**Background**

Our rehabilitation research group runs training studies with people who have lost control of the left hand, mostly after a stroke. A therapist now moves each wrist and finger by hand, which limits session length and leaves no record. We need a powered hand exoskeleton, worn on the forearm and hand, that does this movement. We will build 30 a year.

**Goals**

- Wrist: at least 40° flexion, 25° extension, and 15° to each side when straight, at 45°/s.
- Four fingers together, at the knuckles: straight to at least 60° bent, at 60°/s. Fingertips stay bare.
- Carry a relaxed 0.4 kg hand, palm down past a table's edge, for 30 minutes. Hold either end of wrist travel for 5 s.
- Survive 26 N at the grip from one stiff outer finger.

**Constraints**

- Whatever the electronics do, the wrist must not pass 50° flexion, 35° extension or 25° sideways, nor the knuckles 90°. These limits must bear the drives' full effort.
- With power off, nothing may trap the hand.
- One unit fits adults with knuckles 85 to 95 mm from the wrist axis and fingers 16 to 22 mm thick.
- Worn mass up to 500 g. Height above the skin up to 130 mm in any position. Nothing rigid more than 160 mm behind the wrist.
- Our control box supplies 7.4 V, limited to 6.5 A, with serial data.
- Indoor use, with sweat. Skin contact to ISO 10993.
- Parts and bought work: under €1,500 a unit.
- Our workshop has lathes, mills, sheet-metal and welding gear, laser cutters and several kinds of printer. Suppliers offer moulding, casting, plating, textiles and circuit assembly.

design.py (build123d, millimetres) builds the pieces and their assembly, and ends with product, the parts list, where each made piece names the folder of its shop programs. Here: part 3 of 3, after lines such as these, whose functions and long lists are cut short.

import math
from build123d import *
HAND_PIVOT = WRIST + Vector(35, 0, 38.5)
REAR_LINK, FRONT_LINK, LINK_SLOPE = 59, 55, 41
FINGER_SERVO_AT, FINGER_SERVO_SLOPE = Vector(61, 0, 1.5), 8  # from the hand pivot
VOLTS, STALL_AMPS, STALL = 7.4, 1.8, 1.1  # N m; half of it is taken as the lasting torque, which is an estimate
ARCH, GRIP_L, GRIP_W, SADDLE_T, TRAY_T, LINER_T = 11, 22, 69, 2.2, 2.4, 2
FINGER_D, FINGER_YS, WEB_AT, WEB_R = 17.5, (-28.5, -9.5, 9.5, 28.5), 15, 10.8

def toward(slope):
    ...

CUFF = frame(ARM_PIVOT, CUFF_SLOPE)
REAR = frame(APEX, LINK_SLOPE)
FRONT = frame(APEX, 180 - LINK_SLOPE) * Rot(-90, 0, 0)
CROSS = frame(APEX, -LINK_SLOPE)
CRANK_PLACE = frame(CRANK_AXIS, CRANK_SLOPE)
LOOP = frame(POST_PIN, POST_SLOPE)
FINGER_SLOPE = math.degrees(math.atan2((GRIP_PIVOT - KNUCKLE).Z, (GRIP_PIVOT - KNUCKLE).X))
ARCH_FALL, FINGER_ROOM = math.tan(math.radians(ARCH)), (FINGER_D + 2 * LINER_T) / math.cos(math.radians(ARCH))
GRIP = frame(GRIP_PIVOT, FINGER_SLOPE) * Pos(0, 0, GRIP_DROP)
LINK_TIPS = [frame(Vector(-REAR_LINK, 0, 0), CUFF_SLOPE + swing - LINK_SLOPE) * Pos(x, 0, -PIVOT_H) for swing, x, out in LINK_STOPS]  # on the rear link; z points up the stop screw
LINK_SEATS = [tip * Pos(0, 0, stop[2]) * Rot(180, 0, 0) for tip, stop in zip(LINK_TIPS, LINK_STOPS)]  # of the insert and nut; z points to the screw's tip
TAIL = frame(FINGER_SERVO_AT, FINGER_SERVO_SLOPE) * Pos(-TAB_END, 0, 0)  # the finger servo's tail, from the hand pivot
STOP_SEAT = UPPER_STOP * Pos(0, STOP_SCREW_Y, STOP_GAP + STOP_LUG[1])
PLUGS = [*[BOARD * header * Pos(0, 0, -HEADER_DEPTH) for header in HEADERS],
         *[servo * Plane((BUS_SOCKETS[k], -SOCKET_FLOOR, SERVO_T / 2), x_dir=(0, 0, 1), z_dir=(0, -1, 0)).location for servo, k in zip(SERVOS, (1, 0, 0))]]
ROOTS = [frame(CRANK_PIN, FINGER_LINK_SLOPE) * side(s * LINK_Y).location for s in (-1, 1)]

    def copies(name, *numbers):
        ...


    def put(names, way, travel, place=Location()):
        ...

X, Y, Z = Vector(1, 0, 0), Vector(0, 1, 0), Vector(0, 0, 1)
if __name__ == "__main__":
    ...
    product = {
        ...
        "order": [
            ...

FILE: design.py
            put(["Buffer-1"], Z, 10, CUFF),
            put(["Bracket-1"], Z, 20, CUFF),
            put(copies("Foot screw", 1, 2, 3, 4), Z, 25, CUFF),
            {"group": "inlet", "steps": [put(["Inlet board-1"], Z, 10, CUFF), put(["Inlet socket-1", *copies("Bus header", 1, 2, 3)], Z, 10, CUFF)]},
            put(["@inlet"], Z, 20, CUFF),
            put(["Inlet cover-1"], Z, 15, CUFF),
            put(copies("Cover screw", 1, 2), Z, 20, CUFF),
            {"group": "eye", "steps": [put(["Eye-1"], Z, 10), put(["Bush-3"], -Y, 10), put(["Bush-4"], Y, 10)]},
            {"group": "rear link", "steps": [put(["Rear link-1"], Z, 10), put(copies("Insert", 1, 2, 3, 4), Y, 10), put(["Bush-1"], -Y, 10), put(["Bush-2"], Y, 10),
                                             {"put": ["Bush-5"], "path": [Y * 8, toward(LINK_SLOPE) * 20]},
                                             put(["Stop insert-2"], Z, 10, REAR * LINK_SEATS[0]), put(["Stop insert-3"], Z, 10, REAR * LINK_SEATS[1]),
                                             put(["Stop screw-2"], Z, 20, REAR * LINK_TIPS[0]), put(["Stop screw-3"], Z, 20, REAR * LINK_TIPS[1]),
                                             put(["Stop nut-2"], Z, 10, REAR * LINK_SEATS[0]), put(["Stop nut-3"], Z, 10, REAR * LINK_SEATS[1])]},
            {"group": "linkage", "steps": [
                put(["Front link-1"], Z, 10),
                put(copies("Insert", 5, 6, 7, 8), Y, 10, FRONT),
                {"put": ["Bush-6"], "path": [toward(90 - LINK_SLOPE) * 8, toward(180 - LINK_SLOPE) * 20]},
                put(["Swivel bush-1"], -X, 12, FRONT),
                put(["Swivel sleeve-1"], X, 45, FRONT),
                put(["@eye"], -X, 30, FRONT),
                put(["Swivel screw-1"], X, 45, FRONT),
                put(["Stop pin-1"], -Y, 15, FRONT),
                {"group": "cross", "steps": [put(["Cross-1"], Z, 10), put(["Stop pin-2"], X, 10, CROSS)]},
                put(["@cross"], X, 25, FRONT),
                put(["Dowel-2"], -Y, 15, FRONT),
                put(copies("Spacer", 5, 6, 7, 8), Y, 10, FRONT),
                put(["Servo case-2", "Servo output-2"], Y, 15, FRONT),
                put(copies("Servo screw", 5, 6, 7, 8), Y, 30, FRONT),
                put(["Set screw-2"], -X, 15, CROSS),
                put(["@rear link"], -X, 40, REAR),
                put(["Dowel-1"], -Y, 15),
                put(copies("Spacer", 1, 2, 3, 4), Y, 10),
                put(["Servo case-1", "Servo output-1"], Y, 15),
                put(copies("Servo screw", 1, 2, 3, 4), Y, 30),
                put(["Set screw-1"], -X, 15, CROSS),
                put(["Lead clip-1"], Y, 35),
                put(copies("Socket screw", 3, 4), -X, 15, REAR)]},
            put(["@linkage"], Z, 30),
            put(["Pivot pin-1"], -Y, 25),
            put(["Lock nut-1"], Y, 10),
            {"group": "loop", "steps": [
                put(["Finger loop-1"], Z, 10),
                {"group": "saddle", "steps": [put(["Finger saddle-1"], Z, 10), put(["Insert-11"], -Y, 10), put(["Insert-12"], Y, 10), put(copies("Finger liner", 1, 2), -Z, 25, GRIP)]},
                put(["@saddle"], -X, 30, LOOP),
                put(["Grip screw-1"], -Y, 12),
                put(["Grip screw-2"], Y, 12)]},
            {"group": "crank", "steps": [
                put(["Crank-1"], Z, 10), put(["Tongue-1"], -Y, 15), put(["Crank screw-1"], Y, 15), put(["Crank key-1"], -Y, 20),
                *[{"group": f"link {n}", "steps": [put([f"Link root-{n}"], Z, 10), put([f"Link rod-{n}"], X, 12, ROOTS[0]), put([f"Link end-{n}"], X, 12, ROOTS[0])]} for n in (1, 2)],
                put(["@link 1"], -Y, 10), put(["Crank screw-2"], -Y, 12), put(["Post pin-1"], -Y, 30),
                put(["@loop"], Y, 20),
                put(["@link 2"], Y, 10), put(["Crank screw-3"], Y, 12)]},
            {"group": "finger servo", "steps": [
                put(["Servo case-3", "Servo output-3"], Z, 10),
                put(["Servo socket-1"], -X, 10, TAIL),
                put(copies("Tail screw", 1, 2), -X, 20, TAIL)]},
            {"group": "hand", "steps": [
                put(["Hand plate-1"], Z, 10),
                put(copies("Foot insert", 5, 6, 7, 8), Z, 10),
                put(copies("Insert", 9, 10), Y, 20),
                put(["Stop insert-1"], Z, 10, STOP_SEAT),
                put(["Bracket-2"], Z, 20),
                put(copies("Foot screw", 5, 6), Z, 25),
                {"put": ["@finger servo"], "path": [toward(90 + FINGER_SERVO_SLOPE) * 3, Z * 30]},
                put(copies("Cradle screw", 1, 2), -Y, 45),
                put(copies("Socket screw", 1, 2), Z, 25),
                put(["@crank"], X, 25, CRANK_PLACE),
                put(["Servo screw-9"], -Y, 30),
                put(["Stop screw-1"], Z, 15, STOP_SEAT),
                put(["Stop nut-1"], Z, 10, STOP_SEAT),
                put(["Hand pad-1"], -Z, 25)]},
            put(["@hand"], -Z, 30),
            put(["Pivot pin-2"], -Y, 25),
            put(["Lock nut-2"], Y, 10),
            *[put([name], Z, 12, place) for name, place in zip([*copies("Bus plug", 1, 2, 3, 4, 5), "Angle plug-1"], PLUGS)],
            put(["Cuff pad-1"], -Z, 30, CUFF),
            put(["Dummy forearm-1", "Dummy palm-1", "Dummy fingers-1"], -Z, 60),
            {"group": "tray", "steps": [put(["Finger tray-1"], Z, 10), put(copies("Finger liner", 3, 4), Z, 15, GRIP)]},
            put(["@tray"], -Z, 25, GRIP),
            {"put": ["Rear strap-1", "Front strap-1", "Heel strap-1", "Palm strap-1", "Finger strap-1"], "in_place": "threaded"},
        ],
        "show": [{"move": {"wrist flexion": flexion, "wrist deviation": deviation, "finger drive": fingers}, "seconds": seconds} for flexion, deviation, fingers, seconds in (
            (37, 0, 11, 1.2), (-34, 0, -41, 1.8), (0, 0, 11, 1.2), (0, 13, -25, 0.8), (0, -13, -25, 0.9), (0, 0, 0, 0.6))],
        "edge": [1, 0, -90],  # the forearm lies on a table, the hand past its edge
        "tools": [{"on": "Hand plate-1", "at": HAND_PIVOT + Vector(35, 0, -30), "payload_kg": 0.4}],  # a patient's limp hand
        "spec": {"grams": 345, "volts": VOLTS,  # the mass is an estimate of all that is worn
                 "loads": [{"joint": joint, "newton_metres": STALL} for joint in ("wrist flexion", "wrist deviation", "finger drive")]
                 + [{"on": "Finger saddle-1", "newtons": 26, "way": toward(90 + FINGER_SLOPE), "at": (GRIP * Pos(0, FINGER_YS[0], FINGER_YS[0] * ARCH_FALL - SADDLE_T)).position}]},  # one stiff finger at stall
        "stands": False,
        "mounted": ["Dummy forearm-1"],  # the wearer holds the forearm still
    }
